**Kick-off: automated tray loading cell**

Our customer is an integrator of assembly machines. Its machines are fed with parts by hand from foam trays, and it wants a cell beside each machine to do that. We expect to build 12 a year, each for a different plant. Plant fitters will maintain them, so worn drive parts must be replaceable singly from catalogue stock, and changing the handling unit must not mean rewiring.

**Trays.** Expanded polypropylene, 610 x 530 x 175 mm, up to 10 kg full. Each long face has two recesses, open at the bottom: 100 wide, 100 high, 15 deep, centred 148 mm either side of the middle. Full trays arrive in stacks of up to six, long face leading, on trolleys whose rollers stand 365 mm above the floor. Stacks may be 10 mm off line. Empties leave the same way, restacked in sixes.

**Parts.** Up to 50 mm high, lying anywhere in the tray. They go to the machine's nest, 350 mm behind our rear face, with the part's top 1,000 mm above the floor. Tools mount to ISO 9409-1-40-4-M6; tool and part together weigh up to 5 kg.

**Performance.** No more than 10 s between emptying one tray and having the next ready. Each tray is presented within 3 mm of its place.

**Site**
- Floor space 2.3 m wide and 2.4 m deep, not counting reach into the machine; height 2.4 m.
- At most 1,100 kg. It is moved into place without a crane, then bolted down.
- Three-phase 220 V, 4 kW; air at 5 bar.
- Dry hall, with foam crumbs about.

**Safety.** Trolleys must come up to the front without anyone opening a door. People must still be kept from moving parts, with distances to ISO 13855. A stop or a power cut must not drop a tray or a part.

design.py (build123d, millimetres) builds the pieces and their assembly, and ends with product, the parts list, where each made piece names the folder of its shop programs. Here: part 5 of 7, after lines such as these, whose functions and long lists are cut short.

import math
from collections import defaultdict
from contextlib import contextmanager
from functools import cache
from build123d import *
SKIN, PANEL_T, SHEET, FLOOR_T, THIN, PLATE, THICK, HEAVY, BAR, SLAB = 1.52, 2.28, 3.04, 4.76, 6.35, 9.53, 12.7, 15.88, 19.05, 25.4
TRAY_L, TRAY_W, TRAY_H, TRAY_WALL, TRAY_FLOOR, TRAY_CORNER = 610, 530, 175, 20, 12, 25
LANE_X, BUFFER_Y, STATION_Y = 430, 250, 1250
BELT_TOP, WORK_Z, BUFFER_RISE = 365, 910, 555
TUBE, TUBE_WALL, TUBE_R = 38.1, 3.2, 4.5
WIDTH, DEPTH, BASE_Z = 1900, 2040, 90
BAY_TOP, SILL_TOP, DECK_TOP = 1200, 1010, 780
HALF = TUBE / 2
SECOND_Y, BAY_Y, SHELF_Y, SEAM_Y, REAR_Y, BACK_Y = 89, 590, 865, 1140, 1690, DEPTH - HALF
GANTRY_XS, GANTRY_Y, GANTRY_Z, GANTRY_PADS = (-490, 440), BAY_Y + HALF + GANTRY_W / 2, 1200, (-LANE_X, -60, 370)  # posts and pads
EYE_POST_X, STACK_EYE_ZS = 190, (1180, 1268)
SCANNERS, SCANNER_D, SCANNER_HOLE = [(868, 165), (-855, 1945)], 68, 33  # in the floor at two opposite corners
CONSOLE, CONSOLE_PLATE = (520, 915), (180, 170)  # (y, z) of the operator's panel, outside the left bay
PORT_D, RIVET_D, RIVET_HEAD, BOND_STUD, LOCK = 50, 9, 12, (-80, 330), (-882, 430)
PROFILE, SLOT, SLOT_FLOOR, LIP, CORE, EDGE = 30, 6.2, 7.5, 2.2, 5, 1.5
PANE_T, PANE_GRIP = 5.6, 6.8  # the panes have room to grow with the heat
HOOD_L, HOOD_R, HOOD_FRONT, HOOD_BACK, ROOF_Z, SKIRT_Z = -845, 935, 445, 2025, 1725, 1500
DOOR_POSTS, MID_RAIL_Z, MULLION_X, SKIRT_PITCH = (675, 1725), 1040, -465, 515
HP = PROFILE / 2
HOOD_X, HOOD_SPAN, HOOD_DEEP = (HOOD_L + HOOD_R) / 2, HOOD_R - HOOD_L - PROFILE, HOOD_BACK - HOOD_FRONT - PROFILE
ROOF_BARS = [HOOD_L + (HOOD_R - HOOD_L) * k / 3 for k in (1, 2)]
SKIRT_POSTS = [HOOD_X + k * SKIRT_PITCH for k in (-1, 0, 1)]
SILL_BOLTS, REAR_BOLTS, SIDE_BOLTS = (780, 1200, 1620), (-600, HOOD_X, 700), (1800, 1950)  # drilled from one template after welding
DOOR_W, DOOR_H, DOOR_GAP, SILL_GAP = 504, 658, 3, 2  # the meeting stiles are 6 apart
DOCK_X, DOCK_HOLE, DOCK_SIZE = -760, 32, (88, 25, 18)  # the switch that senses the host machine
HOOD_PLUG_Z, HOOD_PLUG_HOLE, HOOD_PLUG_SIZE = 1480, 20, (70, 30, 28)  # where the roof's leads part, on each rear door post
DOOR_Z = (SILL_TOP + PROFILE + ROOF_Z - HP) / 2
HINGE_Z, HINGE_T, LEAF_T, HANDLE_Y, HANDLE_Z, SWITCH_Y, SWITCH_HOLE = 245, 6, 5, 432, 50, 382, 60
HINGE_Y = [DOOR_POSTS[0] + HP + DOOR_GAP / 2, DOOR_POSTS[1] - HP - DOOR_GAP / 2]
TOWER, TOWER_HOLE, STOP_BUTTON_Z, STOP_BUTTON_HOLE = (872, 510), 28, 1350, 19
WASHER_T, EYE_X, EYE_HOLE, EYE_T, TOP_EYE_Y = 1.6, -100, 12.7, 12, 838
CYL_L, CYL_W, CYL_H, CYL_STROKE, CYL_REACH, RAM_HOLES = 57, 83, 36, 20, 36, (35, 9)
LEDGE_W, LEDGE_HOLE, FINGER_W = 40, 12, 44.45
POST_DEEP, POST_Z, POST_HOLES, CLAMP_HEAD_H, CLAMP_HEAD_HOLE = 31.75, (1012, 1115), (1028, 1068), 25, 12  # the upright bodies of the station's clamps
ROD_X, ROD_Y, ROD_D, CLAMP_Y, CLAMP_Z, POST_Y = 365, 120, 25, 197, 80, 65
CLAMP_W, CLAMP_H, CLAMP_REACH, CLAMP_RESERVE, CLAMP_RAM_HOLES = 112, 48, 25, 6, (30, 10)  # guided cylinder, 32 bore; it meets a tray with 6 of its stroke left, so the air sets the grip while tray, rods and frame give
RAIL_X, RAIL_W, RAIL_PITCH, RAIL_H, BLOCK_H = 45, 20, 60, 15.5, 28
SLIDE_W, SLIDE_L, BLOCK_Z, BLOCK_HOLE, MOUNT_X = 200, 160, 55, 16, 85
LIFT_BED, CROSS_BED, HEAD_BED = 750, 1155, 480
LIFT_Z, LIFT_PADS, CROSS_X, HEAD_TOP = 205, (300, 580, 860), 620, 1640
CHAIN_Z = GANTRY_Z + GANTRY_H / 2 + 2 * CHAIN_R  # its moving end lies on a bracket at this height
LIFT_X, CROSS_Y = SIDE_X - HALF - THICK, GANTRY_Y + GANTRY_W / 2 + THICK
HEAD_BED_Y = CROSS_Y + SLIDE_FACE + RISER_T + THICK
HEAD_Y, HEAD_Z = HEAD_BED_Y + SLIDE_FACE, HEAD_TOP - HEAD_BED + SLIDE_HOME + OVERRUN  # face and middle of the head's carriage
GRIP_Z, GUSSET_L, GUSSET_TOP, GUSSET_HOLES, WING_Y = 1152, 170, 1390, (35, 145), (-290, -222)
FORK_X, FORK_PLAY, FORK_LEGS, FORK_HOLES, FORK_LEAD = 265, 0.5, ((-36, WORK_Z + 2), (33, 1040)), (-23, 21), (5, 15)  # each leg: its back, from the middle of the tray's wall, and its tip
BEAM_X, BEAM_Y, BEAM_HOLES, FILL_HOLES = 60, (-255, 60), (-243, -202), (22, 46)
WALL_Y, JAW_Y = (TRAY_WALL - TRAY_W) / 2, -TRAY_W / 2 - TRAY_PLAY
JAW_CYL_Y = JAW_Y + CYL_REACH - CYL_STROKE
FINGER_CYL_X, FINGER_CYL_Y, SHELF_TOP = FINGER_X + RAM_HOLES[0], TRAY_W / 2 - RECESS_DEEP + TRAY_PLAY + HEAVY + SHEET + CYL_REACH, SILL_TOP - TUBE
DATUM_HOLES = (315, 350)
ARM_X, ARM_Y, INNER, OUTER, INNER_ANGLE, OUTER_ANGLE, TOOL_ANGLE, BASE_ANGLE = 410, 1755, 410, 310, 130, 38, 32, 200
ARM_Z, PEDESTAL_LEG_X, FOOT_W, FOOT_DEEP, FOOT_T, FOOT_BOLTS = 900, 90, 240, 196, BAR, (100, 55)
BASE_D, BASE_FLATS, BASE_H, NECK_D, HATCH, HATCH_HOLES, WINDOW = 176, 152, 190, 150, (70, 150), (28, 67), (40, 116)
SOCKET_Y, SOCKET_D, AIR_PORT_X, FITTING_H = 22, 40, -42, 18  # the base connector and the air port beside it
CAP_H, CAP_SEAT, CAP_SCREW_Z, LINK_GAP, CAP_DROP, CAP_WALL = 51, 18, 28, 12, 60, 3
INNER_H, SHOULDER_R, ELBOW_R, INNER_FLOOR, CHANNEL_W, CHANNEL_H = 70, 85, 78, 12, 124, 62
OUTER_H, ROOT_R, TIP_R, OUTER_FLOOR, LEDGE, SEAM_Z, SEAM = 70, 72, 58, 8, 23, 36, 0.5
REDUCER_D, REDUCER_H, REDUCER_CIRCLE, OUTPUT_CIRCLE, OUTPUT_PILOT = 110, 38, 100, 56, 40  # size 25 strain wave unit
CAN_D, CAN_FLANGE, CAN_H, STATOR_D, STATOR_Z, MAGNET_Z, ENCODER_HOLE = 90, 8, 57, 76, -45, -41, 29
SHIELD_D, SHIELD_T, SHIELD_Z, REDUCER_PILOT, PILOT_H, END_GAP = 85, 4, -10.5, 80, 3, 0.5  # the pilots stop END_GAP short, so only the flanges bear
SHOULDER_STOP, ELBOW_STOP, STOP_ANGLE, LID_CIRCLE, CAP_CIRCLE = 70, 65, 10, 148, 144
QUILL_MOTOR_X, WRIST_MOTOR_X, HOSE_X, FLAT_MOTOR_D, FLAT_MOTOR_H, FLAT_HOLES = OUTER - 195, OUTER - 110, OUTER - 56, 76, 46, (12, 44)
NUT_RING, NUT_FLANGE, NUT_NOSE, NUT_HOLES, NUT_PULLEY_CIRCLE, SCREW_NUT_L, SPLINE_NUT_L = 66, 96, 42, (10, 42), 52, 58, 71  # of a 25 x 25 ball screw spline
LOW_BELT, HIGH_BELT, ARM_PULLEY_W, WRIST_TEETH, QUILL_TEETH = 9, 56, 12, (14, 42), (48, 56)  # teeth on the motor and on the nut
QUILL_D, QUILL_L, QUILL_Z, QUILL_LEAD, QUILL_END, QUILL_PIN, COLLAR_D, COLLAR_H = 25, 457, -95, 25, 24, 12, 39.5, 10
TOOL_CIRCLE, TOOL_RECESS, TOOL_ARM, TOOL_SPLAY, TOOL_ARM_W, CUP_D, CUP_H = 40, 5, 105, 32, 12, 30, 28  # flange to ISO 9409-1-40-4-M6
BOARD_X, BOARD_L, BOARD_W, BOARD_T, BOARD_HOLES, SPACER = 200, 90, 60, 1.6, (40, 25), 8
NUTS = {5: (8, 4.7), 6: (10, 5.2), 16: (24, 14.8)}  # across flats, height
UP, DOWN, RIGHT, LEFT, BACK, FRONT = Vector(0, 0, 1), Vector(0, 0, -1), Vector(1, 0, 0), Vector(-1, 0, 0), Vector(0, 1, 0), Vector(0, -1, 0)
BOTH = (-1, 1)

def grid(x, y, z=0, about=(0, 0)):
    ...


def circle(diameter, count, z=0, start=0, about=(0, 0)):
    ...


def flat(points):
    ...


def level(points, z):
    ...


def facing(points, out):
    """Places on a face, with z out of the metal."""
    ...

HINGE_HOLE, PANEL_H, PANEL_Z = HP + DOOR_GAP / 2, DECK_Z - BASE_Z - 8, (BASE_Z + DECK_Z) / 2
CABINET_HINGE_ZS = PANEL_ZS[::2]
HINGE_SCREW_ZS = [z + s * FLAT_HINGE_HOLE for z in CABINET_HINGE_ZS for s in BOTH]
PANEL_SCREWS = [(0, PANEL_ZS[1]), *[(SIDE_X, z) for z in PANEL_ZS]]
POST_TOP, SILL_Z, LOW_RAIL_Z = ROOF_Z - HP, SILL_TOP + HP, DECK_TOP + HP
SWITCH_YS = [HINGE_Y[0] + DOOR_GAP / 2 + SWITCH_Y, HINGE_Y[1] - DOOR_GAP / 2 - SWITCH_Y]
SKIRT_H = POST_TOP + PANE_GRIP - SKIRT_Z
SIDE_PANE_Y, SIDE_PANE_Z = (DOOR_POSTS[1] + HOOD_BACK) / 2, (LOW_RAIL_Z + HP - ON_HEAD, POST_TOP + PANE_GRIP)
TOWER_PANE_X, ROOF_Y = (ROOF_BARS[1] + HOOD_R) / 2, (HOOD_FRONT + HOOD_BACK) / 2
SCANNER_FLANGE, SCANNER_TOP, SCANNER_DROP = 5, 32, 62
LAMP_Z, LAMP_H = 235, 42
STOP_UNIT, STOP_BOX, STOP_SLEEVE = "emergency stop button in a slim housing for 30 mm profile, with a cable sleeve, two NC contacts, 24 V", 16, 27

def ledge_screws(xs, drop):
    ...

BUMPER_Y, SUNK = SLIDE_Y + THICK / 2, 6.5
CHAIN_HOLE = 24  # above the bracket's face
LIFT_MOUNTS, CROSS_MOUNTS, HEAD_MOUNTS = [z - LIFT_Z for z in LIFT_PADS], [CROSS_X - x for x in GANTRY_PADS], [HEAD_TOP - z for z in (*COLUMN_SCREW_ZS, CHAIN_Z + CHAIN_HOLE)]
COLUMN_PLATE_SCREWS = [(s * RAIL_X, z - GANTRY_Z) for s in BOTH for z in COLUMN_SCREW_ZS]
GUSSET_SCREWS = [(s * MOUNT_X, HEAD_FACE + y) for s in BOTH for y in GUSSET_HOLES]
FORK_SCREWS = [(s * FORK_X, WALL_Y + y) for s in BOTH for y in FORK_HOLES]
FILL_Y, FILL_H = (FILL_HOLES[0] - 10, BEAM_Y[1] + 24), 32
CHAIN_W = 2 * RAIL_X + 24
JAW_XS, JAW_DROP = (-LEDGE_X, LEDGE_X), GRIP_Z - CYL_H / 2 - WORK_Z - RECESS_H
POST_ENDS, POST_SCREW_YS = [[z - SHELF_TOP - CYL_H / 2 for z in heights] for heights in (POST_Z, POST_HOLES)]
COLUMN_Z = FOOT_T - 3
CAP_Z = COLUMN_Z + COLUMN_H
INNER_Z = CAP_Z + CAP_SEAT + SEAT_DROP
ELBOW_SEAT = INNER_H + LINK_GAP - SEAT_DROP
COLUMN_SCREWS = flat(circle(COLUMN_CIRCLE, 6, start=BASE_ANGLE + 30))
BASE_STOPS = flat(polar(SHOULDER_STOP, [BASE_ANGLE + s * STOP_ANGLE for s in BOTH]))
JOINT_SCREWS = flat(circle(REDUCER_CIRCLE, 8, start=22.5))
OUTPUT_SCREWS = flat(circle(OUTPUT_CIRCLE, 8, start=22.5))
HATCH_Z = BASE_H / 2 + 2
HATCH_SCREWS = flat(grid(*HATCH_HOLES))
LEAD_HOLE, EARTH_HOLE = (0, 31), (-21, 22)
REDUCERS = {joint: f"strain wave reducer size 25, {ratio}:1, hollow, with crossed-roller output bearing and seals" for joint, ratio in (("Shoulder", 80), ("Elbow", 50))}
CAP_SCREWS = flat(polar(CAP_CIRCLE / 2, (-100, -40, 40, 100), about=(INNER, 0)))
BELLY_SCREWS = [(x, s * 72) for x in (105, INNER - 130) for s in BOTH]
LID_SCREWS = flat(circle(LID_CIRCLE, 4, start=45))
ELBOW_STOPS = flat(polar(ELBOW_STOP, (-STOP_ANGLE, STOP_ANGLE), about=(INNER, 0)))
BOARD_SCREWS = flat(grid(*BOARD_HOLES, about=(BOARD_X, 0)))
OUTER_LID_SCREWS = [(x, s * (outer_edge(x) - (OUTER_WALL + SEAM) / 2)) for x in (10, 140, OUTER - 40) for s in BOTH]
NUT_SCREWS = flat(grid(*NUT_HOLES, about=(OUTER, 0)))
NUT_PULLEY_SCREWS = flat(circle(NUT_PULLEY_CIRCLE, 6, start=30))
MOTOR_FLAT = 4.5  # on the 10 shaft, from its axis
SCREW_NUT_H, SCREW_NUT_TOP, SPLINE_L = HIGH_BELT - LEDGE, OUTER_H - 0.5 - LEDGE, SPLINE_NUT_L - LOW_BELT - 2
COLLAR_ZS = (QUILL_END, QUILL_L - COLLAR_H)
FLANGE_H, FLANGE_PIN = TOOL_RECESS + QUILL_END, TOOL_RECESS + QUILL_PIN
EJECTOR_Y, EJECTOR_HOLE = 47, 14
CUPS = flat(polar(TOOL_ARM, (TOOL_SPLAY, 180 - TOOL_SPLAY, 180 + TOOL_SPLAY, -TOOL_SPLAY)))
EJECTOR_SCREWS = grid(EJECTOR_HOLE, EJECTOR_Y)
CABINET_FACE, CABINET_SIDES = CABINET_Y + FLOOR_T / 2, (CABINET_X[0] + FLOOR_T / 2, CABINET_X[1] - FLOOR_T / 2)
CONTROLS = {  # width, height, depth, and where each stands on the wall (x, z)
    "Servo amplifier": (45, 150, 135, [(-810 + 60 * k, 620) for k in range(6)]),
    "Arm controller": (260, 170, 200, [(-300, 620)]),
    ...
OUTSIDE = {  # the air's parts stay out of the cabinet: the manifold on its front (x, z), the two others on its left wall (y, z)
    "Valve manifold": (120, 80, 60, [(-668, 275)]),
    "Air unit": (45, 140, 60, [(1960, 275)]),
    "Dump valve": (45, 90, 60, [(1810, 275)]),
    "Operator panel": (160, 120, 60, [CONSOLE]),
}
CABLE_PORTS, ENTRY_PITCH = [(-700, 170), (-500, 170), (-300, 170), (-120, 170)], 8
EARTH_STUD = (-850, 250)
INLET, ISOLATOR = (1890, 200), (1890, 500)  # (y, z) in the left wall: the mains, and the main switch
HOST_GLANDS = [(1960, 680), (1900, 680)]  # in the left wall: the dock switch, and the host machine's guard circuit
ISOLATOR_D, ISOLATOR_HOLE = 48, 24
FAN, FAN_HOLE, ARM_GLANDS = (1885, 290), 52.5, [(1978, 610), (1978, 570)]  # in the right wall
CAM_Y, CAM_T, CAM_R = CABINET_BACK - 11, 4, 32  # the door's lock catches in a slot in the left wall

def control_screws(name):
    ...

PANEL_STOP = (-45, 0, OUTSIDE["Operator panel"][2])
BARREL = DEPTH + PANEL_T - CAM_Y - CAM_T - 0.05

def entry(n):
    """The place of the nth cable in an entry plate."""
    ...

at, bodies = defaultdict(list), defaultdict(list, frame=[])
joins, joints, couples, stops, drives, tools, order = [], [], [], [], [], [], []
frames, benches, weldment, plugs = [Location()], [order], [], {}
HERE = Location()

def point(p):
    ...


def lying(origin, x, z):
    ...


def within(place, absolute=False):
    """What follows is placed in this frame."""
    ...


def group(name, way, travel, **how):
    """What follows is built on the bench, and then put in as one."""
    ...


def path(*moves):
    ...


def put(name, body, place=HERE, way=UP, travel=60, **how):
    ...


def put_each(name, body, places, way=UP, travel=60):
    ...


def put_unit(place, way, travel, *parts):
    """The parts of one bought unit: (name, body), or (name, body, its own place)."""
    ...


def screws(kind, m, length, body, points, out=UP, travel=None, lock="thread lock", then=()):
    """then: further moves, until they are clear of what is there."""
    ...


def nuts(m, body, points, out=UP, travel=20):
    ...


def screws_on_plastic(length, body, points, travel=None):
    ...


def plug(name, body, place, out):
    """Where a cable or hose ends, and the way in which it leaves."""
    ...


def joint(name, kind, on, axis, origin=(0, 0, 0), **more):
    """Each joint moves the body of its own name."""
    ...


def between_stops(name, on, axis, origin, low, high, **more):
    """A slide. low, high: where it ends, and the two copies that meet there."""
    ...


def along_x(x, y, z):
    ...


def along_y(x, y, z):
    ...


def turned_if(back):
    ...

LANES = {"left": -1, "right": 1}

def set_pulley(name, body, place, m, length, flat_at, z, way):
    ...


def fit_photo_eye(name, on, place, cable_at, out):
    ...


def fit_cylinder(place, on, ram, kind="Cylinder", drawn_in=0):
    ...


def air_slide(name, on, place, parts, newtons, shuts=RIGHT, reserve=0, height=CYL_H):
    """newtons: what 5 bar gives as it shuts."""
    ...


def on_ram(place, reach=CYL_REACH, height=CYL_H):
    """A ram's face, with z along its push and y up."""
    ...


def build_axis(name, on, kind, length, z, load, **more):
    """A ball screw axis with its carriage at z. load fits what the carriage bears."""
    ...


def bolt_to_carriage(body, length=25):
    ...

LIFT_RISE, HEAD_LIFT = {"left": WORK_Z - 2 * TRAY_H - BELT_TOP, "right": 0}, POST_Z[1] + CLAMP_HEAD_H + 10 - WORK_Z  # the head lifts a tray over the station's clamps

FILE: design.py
def build_head():
    """Its origin is the middle of the carriage's face."""
    with group("head bracket", BACK, 40):
        put_each("Head gusset", "head", [lying((t * MOUNT_X, 0, 0), BACK, LEFT) for t in BOTH], BACK)
        with within(Pos(-LANE_X, STATION_Y, GRIP_Z), absolute=True):
            put("Head bridge", "head", way=DOWN)
            screws("Cap", 6, 25, "head", level(GUSSET_SCREWS, 0), DOWN)
            put_each("Tray fork", "head", [along_x(s * FORK_X, WALL_Y, 0) for s in BOTH], DOWN, 20)
            screws("Cap", 6, 25, "head", level(FORK_SCREWS, THICK))
            put("Head beam", "head", along_y(BEAM_X, BEAM_Y[0], THICK + HP), BACK, 100)
            screws("Cap", 5, 35, "head", [(BEAM_X, y, 0) for y in BEAM_HOLES], DOWN)
            with within(Pos(BEAM_X, 0, THICK + PROFILE)):
                put("Fill sensor", "head", travel=35)
                screws("Cap", 5, 25, "head", [(0, y, 5) for y in FILL_HOLES], travel=55)
                plug(("fill sensor", 0), "head", (0, FILL_Y[0], 8), FRONT)
            place = lying((0, JAW_CYL_Y, 0), FRONT, DOWN)
            air_slide("jaw", "head", place, fit_cylinder(place, "head", "jaw", drawn_in=CYL_STROKE), 118, LEFT)
            with within(lying((0, JAW_Y - THIN, -CYL_H / 2), LEFT, BACK)):
                with group("jaw plate", DOWN, 40):
                    put("Tray jaw", "jaw")
                    ledges = put_each("Tray ledge", "jaw", [Pos(x, -JAW_DROP, THIN) for x in JAW_XS], UP, 20)
                    screws("Cap", 5, 16, "jaw", ledge_screws(JAW_XS, JAW_DROP), DOWN)
                screws("Countersunk", 5, 12, "jaw", grid(*RAM_HOLES), DOWN)
                tools.append({"on": ledges[0], "at": point((JAW_XS[0], -JAW_DROP, THIN + HEAVY / 2)), "payload_kg": 10})
    bolt_to_carriage("head")


def build_head_column():
    """Its origin is the middle of the cross carriage's face."""
    put_each("Column riser", "transfer", [lying((t * MOUNT_X, 0, 0), UP, BACK) for t in BOTH], BACK, 20)
    with group("head column", BACK, 40):
        with within(lying((-LANE_X, HEAD_BED_Y, HEAD_TOP), LEFT, DOWN), absolute=True):
            build_axis("head", "transfer", "Head", HEAD_BED, HEAD_TOP - HEAD_Z, build_head)
        with within(lying((-LANE_X, HEAD_BED_Y, GANTRY_Z), RIGHT, FRONT), absolute=True):
            put("Column plate", "transfer", travel=20)
            screws("Countersunk", 6, 25, "transfer", level(COLUMN_PLATE_SCREWS, THICK))
        with within(along_x(-LANE_X - CHAIN_W / 2, HEAD_BED_Y - THICK, CHAIN_Z), absolute=True):
            put("Chain bracket", "transfer", way=LEFT)
            screws("Cap", 6, 30, "transfer", [(-SHEET, CHAIN_HOLE, CHAIN_W / 2 + s * RAIL_X) for s in BOTH], LEFT)
    bolt_to_carriage("transfer", 30)


def build_transfer():
    with within(lying((CROSS_X, CROSS_Y, GANTRY_Z), UP, LEFT)):
        with group("transfer unit", BACK, 0, path=path(BACK * 5, RIGHT * 260)):
            build_axis("transfer", "frame", "Cross", CROSS_BED, CROSS_X + LANE_X, build_head_column, after={"head": -HEAD_LIFT})
        screws("Cap", 8, 25, "frame", [(t * RAIL_X, -THICK, z) for t in BOTH for z in CROSS_MOUNTS], FRONT, 110)


def fit_fingers():
    for side, s in (("front", -1), ("rear", 1)):
        with within(Pos(LANE_X, STATION_Y, SHELF_TOP) * turned_if(s < 0)):
            for k, t in enumerate(BOTH):
                name, place = f"{side} finger {k + 1}", lying((t * FINGER_CYL_X, FINGER_CYL_Y, 0), FRONT, UP)
                air_slide(name, "frame", place, fit_cylinder(place, "frame", name), 157)
                with within(on_ram(place) * Pos(-t * RAM_HOLES[0], 0)):
                    put("Hold-down", name, lying((FINGER_W / 2, 0, 0), UP, LEFT))
                    put("Tray finger", name, Pos(0, 0, SHEET))
                    screws("Countersunk", 5, 25, name, grid(0, RAM_HOLES[1], SHEET + HEAVY))
                    put("Clamp post", name, way=DOWN, travel=20)
                    screws("Cap", 4, 35, name, [(0, y, -POST_DEEP) for y in POST_SCREW_YS], DOWN)
                    with within(Pos(0, POST_ENDS[1])):
                        put("Clamp head", name, way=BACK, travel=20)
                        screws("Cap", 5, 25, name, grid(CLAMP_HEAD_HOLE, 0, -POST_DEEP / 2, (0, CLAMP_HEAD_H - 10)), BACK, lock="nylon patch")
            put("Datum block", "frame")
            screws_on_plastic(35, "frame", [(0, y, 25) for y in DATUM_HOLES])
    for lane, s in LANES.items():
        fit_photo_eye(f"{lane} top eye", "frame", Pos(s * LANE_X, TOP_EYE_Y, SILL_TOP + SHEET), (0, -3), FRONT)  # it sees the top tray on its lift
        for k, z in enumerate(STACK_EYE_ZS):
            fit_photo_eye((f"{lane} stack eye", k), "frame", lying((s * EYE_POST_X + THIN / 2, BAY_Y, z), UP, RIGHT), (-16, 7), LEFT)


def build_arm_joint(kind, on, ratio, angle, swing, **rating):
    """Motor, encoder and reducer, about the reducer's seat. angle: of the link that it carries."""
    name, rotor = kind.lower(), f"{kind.lower()} rotor"
    with group(name + " motor", UP, 90):
        can = put("Motor housing", on)
        outer, inner = put_unit(Pos(0, 0, -55), UP, 60, ("Rotor bearing outer ring", on), ("Rotor bearing inner ring", rotor))
        stator = put("Joint stator", on, Pos(0, 0, STATOR_Z))
        with group(name + " rotor shaft", UP, 70):
            shaft = put("Rotor shaft", rotor)
            magnets = put("Joint rotor", rotor, Pos(0, 0, MAGNET_Z), DOWN)
            upper_outer, upper_inner = put_unit(Pos(0, 0, SHIELD_Z), UP, 35, ("Upper bearing outer ring", on), ("Upper bearing inner ring", rotor))
        shield = put("End shield", on, travel=35)
        ring = put("Encoder ring", rotor, Pos(0, 0, -CAN_H - 8), DOWN, 15)
        put("Encoder reader", on, Pos(0, 0, -CAN_H), DOWN, 15)
        screws("Cap", 3, 10, on, grid(ENCODER_HOLE, 0, -CAN_H - 3), DOWN)
        screws("Button", 4, 8, on, [(*EARTH_HOLE, -CAN_H)], DOWN)  # earths the housing; its lug and toothed washer are not drawn
    _, flexspline, generator = put_unit(HERE, UP, 50, (f"{kind} circular spline", on), (f"{kind} flexspline", name, Rot(0, 0, angle)), (f"{kind} wave generator", rotor))
    screws("Cap", 5, 30, on, level(JOINT_SCREWS, 10))
    tube = put("Cable tube", name, Pos(0, 0, -68), UP, 115)
    joins.extend([[outer, can, "glue"], [inner, shaft, "press"], [upper_outer, shield, "glue"], [upper_inner, shaft, "press"], [stator, can, "glue"], [magnets, shaft, "glue"], [ring, shaft, "glue"],
                  [generator, shaft, "glue"], [tube, flexspline, "glue"]])  # the wave generator's is a medium-strength retaining compound, which a puller parts
    joint(name, "hinge", on, UP, (0, 0, REDUCER_H), range=swing)  # within it, the controller's zones keep the tool off hood and column
    joint(rotor, "hinge", on, UP, (0, 0, -30))
    couples.append({"follows": rotor, "drive": name, "ratio": -ratio, "between": [generator, flexspline], "unit": True})
    drives.append({"joint": name, "by": [stator, magnets], **rating})


def fit_nut_pulley(name, body, z):
    pulley = put(name, body, Pos(0, 0, z))
    screws("Cap", 3, 16, body, level(NUT_PULLEY_SCREWS, z + ARM_PULLEY_W - 3.5))
    return pulley


def fit_flat_motor(kind, x, z, belt_z, way, set_screw):
    name = f"{kind.lower()} motor"
    with within(Pos(x, 0)):
        with group(name + " unit", UP, 70):
            motor = put_unit(Pos(0, 0, z), UP, 10, (f"{kind} motor", "elbow"), (f"{kind} motor shaft", name))
            pulley = set_pulley(f"{kind} motor pulley", name, Pos(0, 0, belt_z), 4, set_screw, MOTOR_FLAT, ARM_PULLEY_W / 2, way)
        screws("Cap", 4, 12, "elbow", grid(*FLAT_HOLES, z + 4))
        joint(name, "hinge", "elbow", UP, (0, 0, z + 10))
        return motor, pulley, put(f"{kind} belt", "elbow", Pos(0, 0, belt_z + 1.5), in_place="wound")  # endless: it goes in with its pulleys


ELBOW_ANGLE = OUTER_ANGLE - INNER_ANGLE
INNER_PLACE = Pos(ARM_X, ARM_Y, ARM_Z + INNER_Z) * Rot(0, 0, INNER_ANGLE)
OUTER_PLACE = INNER_PLACE * Pos(INNER, 0, INNER_H + LINK_GAP) * Rot(0, 0, ELBOW_ANGLE)
QUILL_PLACE = OUTER_PLACE * Pos(OUTER, 0) * Rot(0, 0, TOOL_ANGLE - OUTER_ANGLE)


def build_outer_link():
    with within(OUTER_PLACE, absolute=True):
        with group("outer link", UP, 40):
            put("Outer link", "elbow")
            screws("Cap", 8, 20, "elbow", [(-ELBOW_STOP, 0, 0)], DOWN)  # its head meets a buffer, 3 degrees past the range
            with within(QUILL_PLACE, absolute=True):
                _, spline_nut = put_unit(HERE, DOWN, 30, ("Spline nut housing", "elbow", Rot(0, 0, OUTER_ANGLE - TOOL_ANGLE)), ("Quill spline nut", "wrist"))
                low = fit_nut_pulley("Spline nut pulley", "wrist", LOW_BELT)
            screws("Cap", 5, 16, "elbow", level(NUT_SCREWS, -6), DOWN)
            wrist_motor, wrist_pulley, wrist_belt = fit_flat_motor("Wrist", WRIST_MOTOR_X, LEDGE, LOW_BELT, DOWN, 3)
            with within(Pos(OUTER, 0)):
                _, screw_nut = put_unit(Pos(0, 0, LEDGE), UP, 60, ("Screw nut housing", "elbow"), ("Quill screw nut", "quill nut"))
                screws("Cap", 5, 16, "elbow", grid(*NUT_HOLES, LEDGE + 6))
                high = fit_nut_pulley("Screw nut pulley", "quill nut", HIGH_BELT)
            quill_motor, quill_pulley, quill_belt = fit_flat_motor("Quill", QUILL_MOTOR_X, OUTER_FLOOR, HIGH_BELT, UP, 10)
        screws("Cap", 6, 16, "elbow", level(OUTPUT_SCREWS, OUTER_FLOOR))
        put("Outer lid", "elbow", Pos(0, 0, OUTER_H))
        screws("Button", 4, 8, "elbow", level(OUTER_LID_SCREWS, OUTER_H + SKIN))
    with within(QUILL_PLACE, absolute=True):
        quill = put("Quill", "quill", Pos(0, 0, QUILL_Z), UP, 180)
        collars, heights = [], [QUILL_Z + z for z in COLLAR_ZS]
        for z, way in zip(heights, (DOWN, UP)):
            collars.append(set_pulley("Stop collar", "quill", Pos(0, 0, z), 5, 8, QUILL_D / 2 - 1, COLLAR_H / 2, way))
        with within(Pos(0, 0, QUILL_Z - TOOL_RECESS)):
            flange = set_pulley("Tool flange", "quill", HERE, 6, 12, QUILL_D / 2 - 1, FLANGE_PIN, DOWN)
            joins.append([put("Flange pin", "quill", along_x(-25, 0, FLANGE_PIN), RIGHT, 55), flange, "press"])
            with group("tool", DOWN, 30):
                plate = put("Tool plate", "quill")
                joins.extend([pin, plate, "press"] for pin in (put("Tool pilot", "quill", travel=10), put("Tool dowel", "quill", Pos(TOOL_CIRCLE / 2, 0, -6), UP, 10)))
                put_each("Vacuum ejector", "quill", [Pos(p) for p in grid(0, EJECTOR_Y)])
                screws("Cap", 4, 30, "quill", level(flat(EJECTOR_SCREWS), 24))
                put_each("Suction cup", "quill", [Pos(p) for p in level(CUPS, -THIN)], DOWN, 20)
            screws("Cap", 6, 16, "quill", circle(TOOL_CIRCLE, 4, -THIN, 45), DOWN)
            tools.append({"on": flange, "at": point((0, 0, 0)), "payload_kg": 5})
        joint("wrist", "hinge", "elbow", UP, (0, 0, -25), range=[-360, 360])
        joint("quill nut", "hinge", "elbow", UP, (0, 0, LEDGE + 10))
        between_stops("quill", "wrist", UP, (0, 0, -25), (LEDGE + SCREW_NUT_TOP - heights[1], collars[1], screw_nut), (-SPLINE_L - heights[0] - COLLAR_H, collars[0], spline_nut))
    # The controller also turns the quill nut with the wrist, so that the quill keeps its height; the couple leaves that share out
    couples.extend([{"follows": "wrist motor", "drive": "wrist", "between": [wrist_pulley, low], "belt": wrist_belt},
                    {"follows": "quill nut", "drive": "quill", "ratio": -360 / QUILL_LEAD, "between": [screw_nut, quill], "unit": True},
                    {"follows": "quill motor", "drive": "quill nut", "between": [quill_pulley, high], "belt": quill_belt}])
    drives.extend([{"joint": "wrist", "by": wrist_motor, "rated": 2.6, "peak": 7, "speed": 2400, "brake": True},  # the quill stays up only while both nuts are braked
                   {"joint": "quill", "by": quill_motor, "rated": 210, "peak": 600, "speed": 1100, "brake": True, "with": "wrist"}])


def build_inner_link():
    with group("inner link", UP, 40):
        put("Inner link", "shoulder")
        with within(Pos(INNER, 0, ELBOW_SEAT + CAN_FLANGE)):
            build_arm_joint("Elbow", "shoulder", 50, ELBOW_ANGLE, [s * 152.5 - ELBOW_ANGLE for s in BOTH], rated=47, peak=127, speed=670)
        put_each("Joint buffer", "shoulder", [Pos(p) for p in level(ELBOW_STOPS, INNER_H)], UP, 20)
        screws("Cap", 10, 20, "shoulder", [(-SHOULDER_STOP, 0, 0)], DOWN)  # its head meets a buffer, 3 degrees past the range
        put_each("Board spacer", "shoulder", facing(level(BOARD_SCREWS, CHANNEL_H), DOWN), DOWN, 70)
        put("Junction board", "shoulder", lying((BOARD_X, 0, CHANNEL_H - SPACER), RIGHT, DOWN), DOWN, 70)
        screws("Cap", 3, 6, "shoulder", level(BOARD_SCREWS, CHANNEL_H - SPACER - BOARD_T), DOWN)
        put("Belly cover", "shoulder", way=DOWN)  # the board's leads are plugged in by now
        screws("Button", 4, 10, "shoulder", level(BELLY_SCREWS, -SKIN), DOWN)
    screws("Cap", 6, 20, "shoulder", level(OUTPUT_SCREWS, INNER_FLOOR))
    put("Shoulder lid", "shoulder", Pos(0, 0, INNER_H))
    screws("Button", 4, 8, "shoulder", level(LID_SCREWS, INNER_H + SKIN))

def build_arm():
    """It is built, wired and tested on the bench, and then bolted down and plugged in."""
    with within(Pos(ARM_X, ARM_Y, ARM_Z)):
        joins.extend([pin, "Pedestal plate-1", "press"] for pin in put_each("Foot dowel", "frame", [Pos(p) for p in grid(FOOT_BOLTS[0], 0, -12)], UP, 30))
        with group("arm", UP, 0, path=path(UP * 30, BACK * 50, UP * 400)):
            put("Arm foot", "frame")
            put("Base socket", "frame", Pos(0, SOCKET_Y), DOWN, 30)
            put("Socket nut", "frame", Pos(0, SOCKET_Y, COLUMN_Z), UP, 15)
            put("Arm fitting", "frame", Pos(AIR_PORT_X, 0, COLUMN_Z), UP, 15)
            put("Supply fitting", "frame", Pos(AIR_PORT_X, 0) * Rot(180, 0, 0), DOWN, 15)
            put("Arm column", "frame", Pos(0, 0, COLUMN_Z))
            screws("Cap", 6, 20, "frame", level(COLUMN_SCREWS, SUNK), DOWN)
            put("Shoulder housing", "frame", Pos(0, 0, CAP_Z))
            screws("Cap", 6, 40, "frame", level(COLUMN_SCREWS, CAP_Z + CAP_SCREW_Z))
            put_each("Joint buffer", "frame", [Pos(p) for p in level(BASE_STOPS, CAP_Z + CAP_H)], UP, 20)
            with within(Pos(0, 0, INNER_Z - REDUCER_H)):
                build_arm_joint("Shoulder", "frame", 80, INNER_ANGLE, [BASE_ANGLE - INNER_ANGLE + s * 152 for s in BOTH], rated=76, peak=178, speed=400)
            with within(INNER_PLACE, absolute=True):
                build_inner_link()
                build_outer_link()
                put("Elbow cap", "shoulder", Pos(INNER, 0, -SKIN), DOWN)  # last, when the leads have gone through the elbow
                screws("Button", 4, 12, "shoulder", level(CAP_SCREWS, -SKIN - 4), DOWN)
            with within(along_x(BASE_FLATS / 2, 0, COLUMN_Z + HATCH_Z)):
                put("Column hatch", "frame", travel=20)
                screws("Button", 4, 10, "frame", level(HATCH_SCREWS, SHEET))
        put_each("Washer M12", "frame", [Pos(p) for p in grid(*FOOT_BOLTS, FOOT_T)], UP, 10)
        for s in BOTH:
            screws("Cap", 12, 35, "frame", grid(0, FOOT_BOLTS[1], FOOT_T + 2.5, (s * FOOT_BOLTS[0], 0)), then=[RIGHT * s * 150])
        put("Base plug", "frame", Pos(0, SOCKET_Y), DOWN, 270)


def fit_earth_stud(place, wall, body="frame"):
    """Its head is outside; z = 0 is the wall's inner face."""
    with within(place):
        put("Earth stud", body, lying((0, 0, -wall), RIGHT, DOWN), DOWN, 22)
        for k in range(2):
            nuts(6, body, [(0, 0, k * NUTS[6][1])])


def fit_device(name, places, out, travel):
    """places: on a wall, whose face looks toward out."""
    for place in places:
        with within(lying(place, UP.cross(out), out)):
            put(name, "frame", travel=travel)
            screws("Cap", 4, 8, "frame", level(control_screws(name), 3))


def fit_glands(places):
    """z = 0 is the wall's inner face."""
    put_each("Inlet gland", "frame", facing(level(places, -FLOOR_T), DOWN), DOWN, 20)
    put_each("Gland nut", "frame", [Pos(p) for p in places], UP, 20)


def fit_controls():
    for k, ((x, y), out) in enumerate(zip(SCANNERS, (RIGHT, BACK))):
        with within(Pos(x, y, BASE_Z)):
            put("Safety scanner", "frame", path=path(UP * (SCANNER_DROP + TUBE + 10), out * 200))
            screws("Cap", 4, 10, "frame", grid(SCANNER_HOLE, SCANNER_HOLE, SCANNER_FLANGE), travel=250)
            plug(("scanner", k), "frame", (0, 0, SCANNER_TOP), UP)
    with within(lying((CABINET_SIDES[0], 0, 0), BACK, RIGHT)):  # the left wall, from inside
        fit_glands([INLET, *HOST_GLANDS])
        with within(lying((*ISOLATOR, -FLOOR_T), RIGHT, DOWN)):
            put_unit(HERE, UP, 60, ("Isolator", "frame"), ("Isolator handle", "frame"))
            screws("Button", 4, 12, "frame", grid(ISOLATOR_HOLE, ISOLATOR_HOLE, 7))
    with within(lying((CABINET_SIDES[1], 0, 0), FRONT, LEFT)):  # the right wall
        fit_glands([(-y, z) for y, z in ARM_GLANDS])
    with within(lying((CABINET_SIDES[1], *FAN), BACK, LEFT)):
        put("Cabinet fan", "frame", travel=20)
        screws("Cap", 4, 30, "frame", grid(FAN_HOLE, FAN_HOLE, 25))
    fit_earth_stud(lying((EARTH_STUD[0], CABINET_FACE, EARTH_STUD[1]), LEFT, BACK), FLOOR_T)
    for name, (*_, places) in CONTROLS.items():
        fit_device(name, [(x, CABINET_FACE, z) for x, z in places], BACK, 300)
    for x, z in CABLE_PORTS:
        joins.append([put("Cable entry", "frame", lying((x, CABINET_FACE, z), LEFT, BACK), BACK, 20), "Cabinet wall-1", "snap"])
    fit_device("Valve manifold", [(x, CABINET_FACE - FLOOR_T, z) for x, z in OUTSIDE["Valve manifold"][3]], FRONT, 300)
    for name in ("Air unit", "Dump valve"):
        fit_device(name, [(CABINET_SIDES[0] - FLOOR_T, *place) for place in OUTSIDE[name][3]], LEFT, 60)
    with within(lying((-WIDTH / 2 - FLOOR_T, *CONSOLE), FRONT, LEFT)):
        put_unit(HERE, UP, 30, ("Operator panel", "frame"), ("Panel stop head", "frame", Pos(PANEL_STOP)))
        screws("Cap", 4, 8, "frame", level(control_screws("Operator panel"), 3))


def close_cabinet():
    door, lock, face, upright = "cabinet door", "cabinet lock", DEPTH + PANEL_T, lying((0, DEPTH + PANEL_T, 0), RIGHT, FRONT)
    hinge = lying((-HINGE_HOLE, face + HINGE_T, 0), BACK, UP)
    with group(door + " leaf", BACK, 0, path=path(RIGHT * 7.5, BACK * 70)):
        sheet = put("Cabinet door", door, upright)
        fit_earth_stud(lying((BOND_STUD[0], DEPTH, BOND_STUD[1]), RIGHT, FRONT), PANEL_T, door)
        with within(hinge):
            for z in CABINET_HINGE_ZS:
                put_unit(Pos(0, 0, z), RIGHT, 20, ("Flat hinge post leaf", "frame"), ("Flat hinge door leaf", door))
            screws("Countersunk", 6, 16, door, [(LEAF_T - HINGE_T, HINGE_HOLE, z) for z in HINGE_SCREW_ZS], RIGHT)
            nuts(6, door, [(-HINGE_T - PANEL_T, HINGE_HOLE, z) for z in HINGE_SCREW_ZS], LEFT)
        with within(lying((LOCK[0], face, LOCK[1]), LEFT, BACK)):
            barrel, spindle = put_unit(HERE, UP, 55, ("Lock barrel", door), ("Lock spindle", lock))
            put("Lock nut", door, Pos(0, 0, -PANEL_T - 5), DOWN, 55)
            put("Lock cam", lock, Pos(0, 0, -BARREL - 0.05), DOWN, 10)
            screws("Button", 5, 16, lock, [(0, 0, -BARREL - 0.05 - CAM_T)], DOWN)
            joint(lock, "hinge", door, UP, (0, 0, -10), range=[0, 90], holds_by=[spindle, barrel])
    panel = put("Rear panel", "frame", upright, RIGHT, 40)
    screws("Button", 6, 16, "frame", [(x, face, z) for x, z in PANEL_SCREWS], BACK)
    with within(hinge):
        screws("Countersunk", 6, 25, "frame", [(LEAF_T - HINGE_T, -HINGE_HOLE, z) for z in HINGE_SCREW_ZS], RIGHT)
        swing = math.floor(100 * (180 + math.degrees((2 * HINGE_T - 4) / (13 - LOCK[0] - HINGE_HOLE)))) / 100  # folded back, the lock's head meets the fixed panel
        joint(door, "hinge", "frame", DOWN, (0, 0, CABINET_HINGE_ZS[1]), range=[0, swing], holds_by="hand", after={lock: 90})
    stops.extend([{"joint": door, "at": 0, "between": [sheet, "Deck post-1"]}, {"joint": door, "at": swing, "between": [barrel, panel]}, *({"joint": lock, "at": end, "between": [spindle, barrel]} for end in (0, 90))])


def profile_screws(points, out, body="frame", length=35):
    """Through a profile, from its centre line at each point, with the head in the slot."""
    screws("Button", 6, length, body, [Vector(p) + out * SLOT_FLOOR for p in points], out)


def fit_caps(bar, body, places, out):
    joins.extend([cap, bar, "snap"] for cap in put_each("Joint cap", body, places, out, 10))


def glaze(name, centre, normal, way, travel):
    return put(name, "frame", lying(centre, UP.cross(normal) if normal != UP else RIGHT, normal), way, travel)


HOOD_SIDES, HOOD_INSIDE = {-1: HOOD_L, 1: HOOD_R}, HOOD_L + HP


def build_walls():
    for x in HOOD_SIDES.values():
        with group(f"door frame {x}", UP, 60):
            put("Door sill", "frame", along_y(x, DOOR_POSTS[0] - HP, SILL_Z))
            put("Front door post", "frame", Pos(x, DOOR_POSTS[0], SILL_Z + HP))
            profile_screws([(x, DOOR_POSTS[0], SILL_Z)], DOWN)
        profile_screws([(x, y, SILL_Z) for y in SILL_BOLTS], UP)
        with group(f"side wall {x}", UP, 60):
            put("Low side rail", "frame", along_y(x, DOOR_POSTS[1] + HP, LOW_RAIL_Z))
            put("Rear door post", "frame", Pos(x, DOOR_POSTS[1], DECK_TOP), FRONT)
            profile_screws([(x, DOOR_POSTS[1], LOW_RAIL_Z)], FRONT)
        profile_screws([(x, y, LOW_RAIL_Z) for y in SIDE_BOLTS], UP, length=30)
    put("Low rear rail", "frame", along_x(HOOD_INSIDE, HOOD_BACK, LOW_RAIL_Z), BACK)
    profile_screws([(x, HOOD_BACK, LOW_RAIL_Z) for x in REAR_BOLTS], UP, length=30)
    with within(along_y(DOCK_X, HOOD_BACK + HP, LOW_RAIL_Z)):
        put("Dock switch", "frame", travel=20)
        screws("Cap", 5, 25, "frame", grid(DOCK_HOLE, 0, 5), travel=40)
        plug("dock switch", "frame", (-DOCK_SIZE[0] / 2, 0, DOCK_SIZE[2] / 2), LEFT)
    for s, x in HOOD_SIDES.items():
        put("Hood corner post", "frame", Pos(x, HOOD_BACK, DECK_TOP) * turned_if(s < 0), RIGHT * s)
        profile_screws([(x, HOOD_BACK, LOW_RAIL_Z)], RIGHT * s)
        glaze("Side pane", (x, SIDE_PANE_Y, sum(SIDE_PANE_Z) / 2), RIGHT, UP, 950)
    glaze("Low rear pane", (HOOD_X, HOOD_BACK, (LOW_RAIL_Z + MID_RAIL_Z) / 2), FRONT, UP, 950)
    with group("rear opening", BACK, 0, path=path(UP * 10, BACK * 60)):
        put("Middle rear rail", "frame", along_x(HOOD_INSIDE, HOOD_BACK, MID_RAIL_Z))
        put("Mullion", "frame", Pos(MULLION_X, HOOD_BACK, MID_RAIL_Z + HP))
        profile_screws([(MULLION_X, HOOD_BACK, MID_RAIL_Z)], DOWN)
    for s, x in HOOD_SIDES.items():
        profile_screws([(x, HOOD_BACK, MID_RAIL_Z)], RIGHT * s)
    glaze("High rear pane", ((HOOD_L + MULLION_X) / 2, HOOD_BACK, (MID_RAIL_Z + ROOF_Z) / 2), FRONT, UP, 700)


def build_roof():
    skirt, skirt_z = [HOOD_L, *SKIRT_POSTS, HOOD_R], SKIRT_Z + SKIRT_H / 2
    with group("roof", UP, 260):
        front_rail = put("Roof front rail", "frame", along_x(HOOD_INSIDE, HOOD_FRONT, ROOF_Z))
        fit_caps(front_rail, "frame", [lying((x, HOOD_FRONT - HP, ROOF_Z), UP, FRONT) for x in SKIRT_POSTS], FRONT)
        put_each("Roof bar", "frame", [along_y(x, HOOD_FRONT + HP, ROOF_Z) for x in ROOF_BARS], BACK)
        profile_screws([(x, HOOD_FRONT, ROOF_Z) for x in ROOF_BARS], FRONT)
        for y, t in ((HOOD_FRONT, -1), (HOOD_BACK, 1)):
            if t > 0:
                for name, a, b in zip(("Roof pane", "Roof pane", "Tower pane"), (HOOD_L, *ROOF_BARS), (*ROOF_BARS, HOOD_R)):
                    glaze(name, ((a + b) / 2, ROOF_Y, ROOF_Z), UP, BACK, 1600)
                put("Roof rear rail", "frame", along_x(HOOD_INSIDE, y, ROOF_Z), BACK)
                profile_screws([(x, y, ROOF_Z) for x in ROOF_BARS], BACK)
            for s, x in HOOD_SIDES.items():
                put("Corner cube", "frame", Pos(x, y, ROOF_Z) * Rot(0, 0, {(1, 1): 0, (-1, 1): 90, (-1, -1): 180, (1, -1): 270}[s, t]), RIGHT * s)
                screws("Button", 6, 16, "frame", [(x - s * (HP - 4), y, ROOF_Z)], RIGHT * s)
                if t < 0:
                    put("Roof side rail", "frame", along_y(x, HOOD_FRONT + HP, ROOF_Z), BACK)
                screws("Button", 6, 16, "frame", [(x, y - t * (HP - 4), ROOF_Z)], BACK * t)
        put_each("Skirt post", "frame", [Pos(x, HOOD_FRONT, SKIRT_Z) for x in skirt], DOWN)
        profile_screws([(x, HOOD_FRONT, ROOF_Z) for x in SKIRT_POSTS], UP)
        screws("Button", 6, 16, "frame", [(x, HOOD_FRONT, POST_TOP + 4) for x in HOOD_SIDES.values()])
        for name, a, b in zip(("Skirt pane", "Skirt window", "Skirt window", "Skirt pane"), skirt, skirt[1:]):
            glaze(name, ((a + b) / 2, HOOD_FRONT, skirt_z), FRONT, DOWN, 230)
        for x in HOOD_SIDES.values():
            glaze("Skirt side pane", (x, (HOOD_FRONT + DOOR_POSTS[0]) / 2, skirt_z), RIGHT, DOWN, 230)
        put_each("Post cap", "frame", [Pos(x, HOOD_FRONT, SKIRT_Z) for x in skirt], DOWN, 10)
        screws("Button", 6, 16, "frame", [(x, HOOD_FRONT, SKIRT_Z - 4) for x in skirt], DOWN)
        with within(Pos(*TOWER, ROOF_Z + PANE_T / 2)):
            put_unit(HERE, UP, 40, ("Tower body", "frame"), *[(f"{colour} lamp", "frame", Pos(0, 0, LAMP_Z + k * LAMP_H)) for k, colour in enumerate(("Green", "Amber", "Red"))])
            screws("Button", 5, 16, "frame", grid(TOWER_HOLE, TOWER_HOLE, -PANE_T), DOWN)
        for s, x in HOOD_SIDES.items():
            for y in SWITCH_YS:
                put_unit(Pos(x - s * HP, y, ROOF_Z) * turned_if(s < 0), DOWN, 60, ("Guard switch", "frame"), ("Switch bracket", "frame"))
            screws("Countersunk", 5, 25, "frame", [(x, y + t * SWITCH_HOLE, POST_TOP - 4) for y in SWITCH_YS for t in BOTH], DOWN)
    profile_screws([(x, y, ROOF_Z) for x in HOOD_SIDES.values() for y in DOOR_POSTS] + [(MULLION_X, HOOD_BACK, ROOF_Z)], UP)
    screws("Button", 6, 16, "frame", [(x, HOOD_BACK, POST_TOP + 4) for x in HOOD_SIDES.values()])
    with within(along_x(HOOD_R + HP, DOOR_POSTS[1], STOP_BUTTON_Z)):
        put_unit(HERE, UP, STOP_SLEEVE + 10, ("Stop button body", "frame"), ("Stop button head", "frame", Pos(0, 0, STOP_BOX)))
        screws("Cap", 5, 25, "frame", grid(0, STOP_BUTTON_HOLE, 5), travel=45)
    for s, x in HOOD_SIDES.items():
        with within(lying((x - s * HP, DOOR_POSTS[1], HOOD_PLUG_Z), UP, LEFT * s)):
            doorway = BACK * -s * 60, DOWN * 150  # past the post's front, and out where the doors are still to be hung
            put("Hood plug", "frame", path=path(UP * 40, *doorway))
            screws("Cap", 5, 25, "frame", grid(HOOD_PLUG_HOLE, 0, 5), then=(UP * 25, *doorway))
    for k, (s, x) in enumerate(HOOD_SIDES.items()):
        for e, end in enumerate(("front", "rear")):
            upright = 1 if (s > 0) == (e == 0) else -1
            with within(lying((x + s * (HP + HINGE_T), HINGE_Y[e], DOOR_Z), RIGHT * s, UP * upright)):
                hang_door(f"{list(LANES)[k]} {end} door", upright, f"Guard switch-{2 * k + e + 1}", *DOOR_ENDS[2 * k + e])


def swing_to(out, behind, radius=0):
    """How far a door opens until its face meets an edge that lies this far out from its hinge, and behind it."""
    angle = math.degrees(math.atan2(out, -behind) % math.tau + math.asin((HINGE_T - radius) / math.hypot(out, behind)))
    return math.floor(100 * angle) / 100


DOOR_ENDS = [  # the swing, the door's member and what it meets
    (swing_to(WIDTH / 2 - TUBE_R + HOOD_L - HP - HINGE_T, HINGE_Y[0] - BAY_Y - HALF + TUBE_R, TUBE_R), "rail", "Bay post-2"),
    (swing_to(-HINGE_T, HOOD_BACK + HP - EDGE - HINGE_Y[1]), "rail", "Hood corner post-1"),
    (swing_to(-HINGE_T, DOOR_GAP / 2 + DOOR_W - EDGE), "stile", "Bay rail-3"),
    (90, "hinge stile", "Stop hinge post leaf-1"),
]


def hang_door(name, upright, switch, swing, member, met):
    """About its hinge line: x out of the hood, y along the leaf."""
    x, y, rail_z = -HINGE_T - HP, DOOR_GAP / 2, DOOR_H / 2 - HP
    with group(name + " leaf", RIGHT, 60):
        hinge_stile = put("Hinge stile", name, Pos(x, y + HP, -DOOR_H / 2))
        fit_caps(hinge_stile, name, [along_x(x + HP, y + HP, s * rail_z) for s in BOTH], RIGHT)
        rails = put_each("Door rail", name, [along_y(x, y + PROFILE, s * rail_z) for s in BOTH], BACK)
        profile_screws([(x, y + HP, s * rail_z) for s in BOTH], FRONT, name)
        put("Door pane", name, along_x(x, y + DOOR_W / 2, 0), BACK, DOOR_W)
        stile = put("Meeting stile", name, Pos(x, y + DOOR_W - HP, -DOOR_H / 2), BACK)
        profile_screws([(x, y + DOOR_W - HP, s * rail_z) for s in BOTH], BACK, name)
        fit_caps(stile, name, [along_x(x + HP, y + DOOR_W - HP, s * rail_z) for s in BOTH], RIGHT)
        put("Door handle", name, Pos(x + PANE_T / 2, y + HANDLE_Y), RIGHT)
        screws("Button", 5, 16, name, [(x - PANE_T / 2, y + HANDLE_Y, s * HANDLE_Z) for s in BOTH], LEFT)
        armature = put("Switch armature", name, lying((x - HP, y + SWITCH_Y, upright * rail_z), RIGHT, UP * upright), LEFT)
        screws("Countersunk", 5, 25, name, [(x - HP - 5, y + SWITCH_Y, upright * rail_z)], LEFT)
        hinge = "Stop hinge" if member == "hinge stile" else "Hinge"
        for s in BOTH:
            put_unit(Pos(0, 0, s * HINGE_Z), RIGHT, 20, (f"{hinge} post leaf", "frame"), (f"{hinge} door leaf", name))
        screws("Countersunk", 5, 25, name, [(LEAF_T - HINGE_T, HINGE_HOLE, s * HINGE_Z) for s in BOTH], RIGHT)
    screws("Countersunk", 5, 25, "frame", [(LEAF_T - HINGE_T, -HINGE_HOLE, s * HINGE_Z) for s in BOTH], RIGHT)
    joint(name, "hinge", "frame", DOWN, (0, 0, HINGE_Z), range=[0, swing], holds_by="hand")  # it swings freely, and the guard switch's magnet keeps it shut
    stops.extend([{"joint": name, "at": 0, "between": [armature, switch]}, {"joint": name, "at": swing, "between": [{"stile": stile, "rail": rails[upright < 0], "hinge stile": hinge_stile}[member], met]}])


FINGERS = [f"{side} finger {k}" for side in ("front", "rear") for k in (1, 2)]
CLAMPS = {lane: [f"{lane} buffer clamp", f"{lane} buffer twin clamp"] for lane in LANES}


def drawn_back(*rams):
    return {name: CLAMP_RESERVE - CYL_STROKE if "clamp" in name else -CYL_STROKE for name in rams}


def stack(name, on, place, count, way_in, way_out, rams=(), first=()):
    """Trays that the cell works on. rams: what is drawn back to let them in and out. first: what else must move before they leave."""
    axes = {slide["name"]: Vector(slide["axis"]) for slide in joints}
    aside = {copy: list(axes[ram] * back) for ram, back in drawn_back(*rams).items() for copy in bodies[ram]}
    trays = [put("Tray", name, Pos(Vector(place) + UP * k * TRAY_H), way_in.normalized(), way_in.length, **({"aside": aside} if rams else {})) for k in range(count)]
    joins.extend([upper, lower, "rests"] for lower, upper in zip(trays, trays[1:]))
    after = dict(first) | drawn_back(*rams)
    joint(name, "slide", on, way_out.normalized(), place, range=[0, way_out.length], loose=True, **({"after": after} if after else {}))


def load_trays():
    lowered = {"left lift": -LIFT_RISE["left"]}
    # The work tray lies on the four fingers; its slide is measured from the right lift, which takes it down
    stack("work tray", "right lift", (LANE_X, STATION_Y, WORK_Z), 1, UP * HEAD_LIFT, DOWN * (WORK_Z - BELT_TOP), FINGERS)
    stack("carried tray", "head", (-LANE_X, STATION_Y, WORK_Z), 1, DOWN * LIFT_RISE["left"], DOWN * LIFT_RISE["left"], ["jaw"], lowered)
    stack("supply stack", "left lift", (-LANE_X, STATION_Y, WORK_Z - 2 * TRAY_H), 2, FRONT * 700, FRONT * 1000, first=lowered)
    stack("finished stack", "frame", (LANE_X, BUFFER_Y, BELT_TOP), 3, FRONT * 700, FRONT * 600)
    for lane, s in LANES.items():
        stack(f"{lane} held stack", f"{lane} buffer", (s * LANE_X, BUFFER_Y, BELT_TOP + BUFFER_RISE), 3, FRONT * 700, FRONT * 600, CLAMPS[lane])


# ---------------------------------------------------------------- cables and hoses

cables, ports_used = [], defaultdict(int)
POWER, PLUS, SIGNAL, AIR, EARTH = "#38383c rubber", "#c02018 rubber", "#77777c rubber", "#6a8cc0 rubber", "#70b030 rubber"
RISER_X = LANE_X + ROD_X + 10


def run(d, finish, *parts):
    """parts: (body, corners). Corners are bent at four diameters."""
    through = []
    corners = [(body, Vector(p)) for body, points in parts for p in points]
    corners = [c for k, c in enumerate(corners) if k == 0 or (c[1] - corners[k - 1][1]).length > 0.01]
    for k, (body, here) in enumerate(corners):
        beside = [(corners[k + s][1] - here) * s for s in BOTH if 0 <= k + s < len(corners)]
        straight = len(beside) == 1 or beside[0].normalized().dot(beside[1].normalized()) > 0.999
        bend = min(4 * d, *[0.49 * leg.length for leg in beside])
        for s, leg in [(0, beside[0])] if straight else zip(BOTH, beside):
            through.append([body, [round(v, 1) for v in here + leg.normalized() * s * bend], [round(v, 3) for v in leg.normalized()]])
    cables.append({"d": d, "finish": finish, "through": through})


def square(start, *moves):
    """From start, one coordinate at a time: ("x", value), ..."""
    corners = [Vector(start)]
    for axis, value in moves:
        corners.append(Vector([value if a == axis else v for a, v in zip("xyz", corners[-1])]))
    return corners


def u_turn(start, ahead, across):
    """The corners of a half circle that sets out from start toward ahead, and comes back across from it."""
    start, out, side = Vector(start), ahead * across.length / 2, math.tan(math.pi / 8)
    return [start + out * side, start + out + across * (1 - side) / 2, start + out + across * (1 + side) / 2, start + out * side + across]


def terminal(name, k=0, offset=(0, 0)):
    """On the front of a device in the cabinet."""
    x, z = CONTROLS[name][3][k]
    return Vector(x + offset[0], CABINET_FACE + CONTROLS[name][2], z + offset[1])


def leave(name, port, k=0):
    """From a device down the cabinet and out through an entry plate, where each cable has its own way; or a hose from the manifold."""
    port = name if name in OUTSIDE else port
    n = ports_used[port]
    ports_used[port] += 1
    if name in OUTSIDE:
        *_, depth, ((x, z),) = OUTSIDE[name]
        return square((x + 10 * n - 45, CABINET_FACE - FLOOR_T - depth, z), ("y", REAR_Y - 40), ("z", CABLE_PORTS[0][1] + 12))
    (x, z), (dx, dz) = CABLE_PORTS[port], entry(n)
    start = terminal(name, k, (dx, -17 - dz))
    return square(start, ("y", max(start.Y + 40, CABINET_FACE + 180)), ("z", z + dz), ("x", x + dx), ("y", REAR_Y - 40))


def toward(corners, *moves):
    return corners + square(corners[-1], *moves)[1:]


def reach(corners, name, lead, *axes):
    """On to a plug, along these axes in turn."""
    _, place, out = plugs[name]
    before = dict(zip("xyz", place + out * lead))
    return toward(corners, *[(axis, before[axis]) for axis in axes]) + [place]


def lead_of(name, lead, *moves):
    """From a plug on a moving body, in the order of coming to it."""
    body, place, out = plugs[name]
    return body, [*square(place + out * lead, *moves)[::-1], place]


def hanging(corners, z, moving):
    """A slack loop: down from the last corner to z, and up to the first corner of the moving part."""
    start = Vector(corners[-1].X, corners[-1].Y, z)
    return u_turn(start, DOWN, Vector(moving[1][0].X, moving[1][0].Y, z) - start)
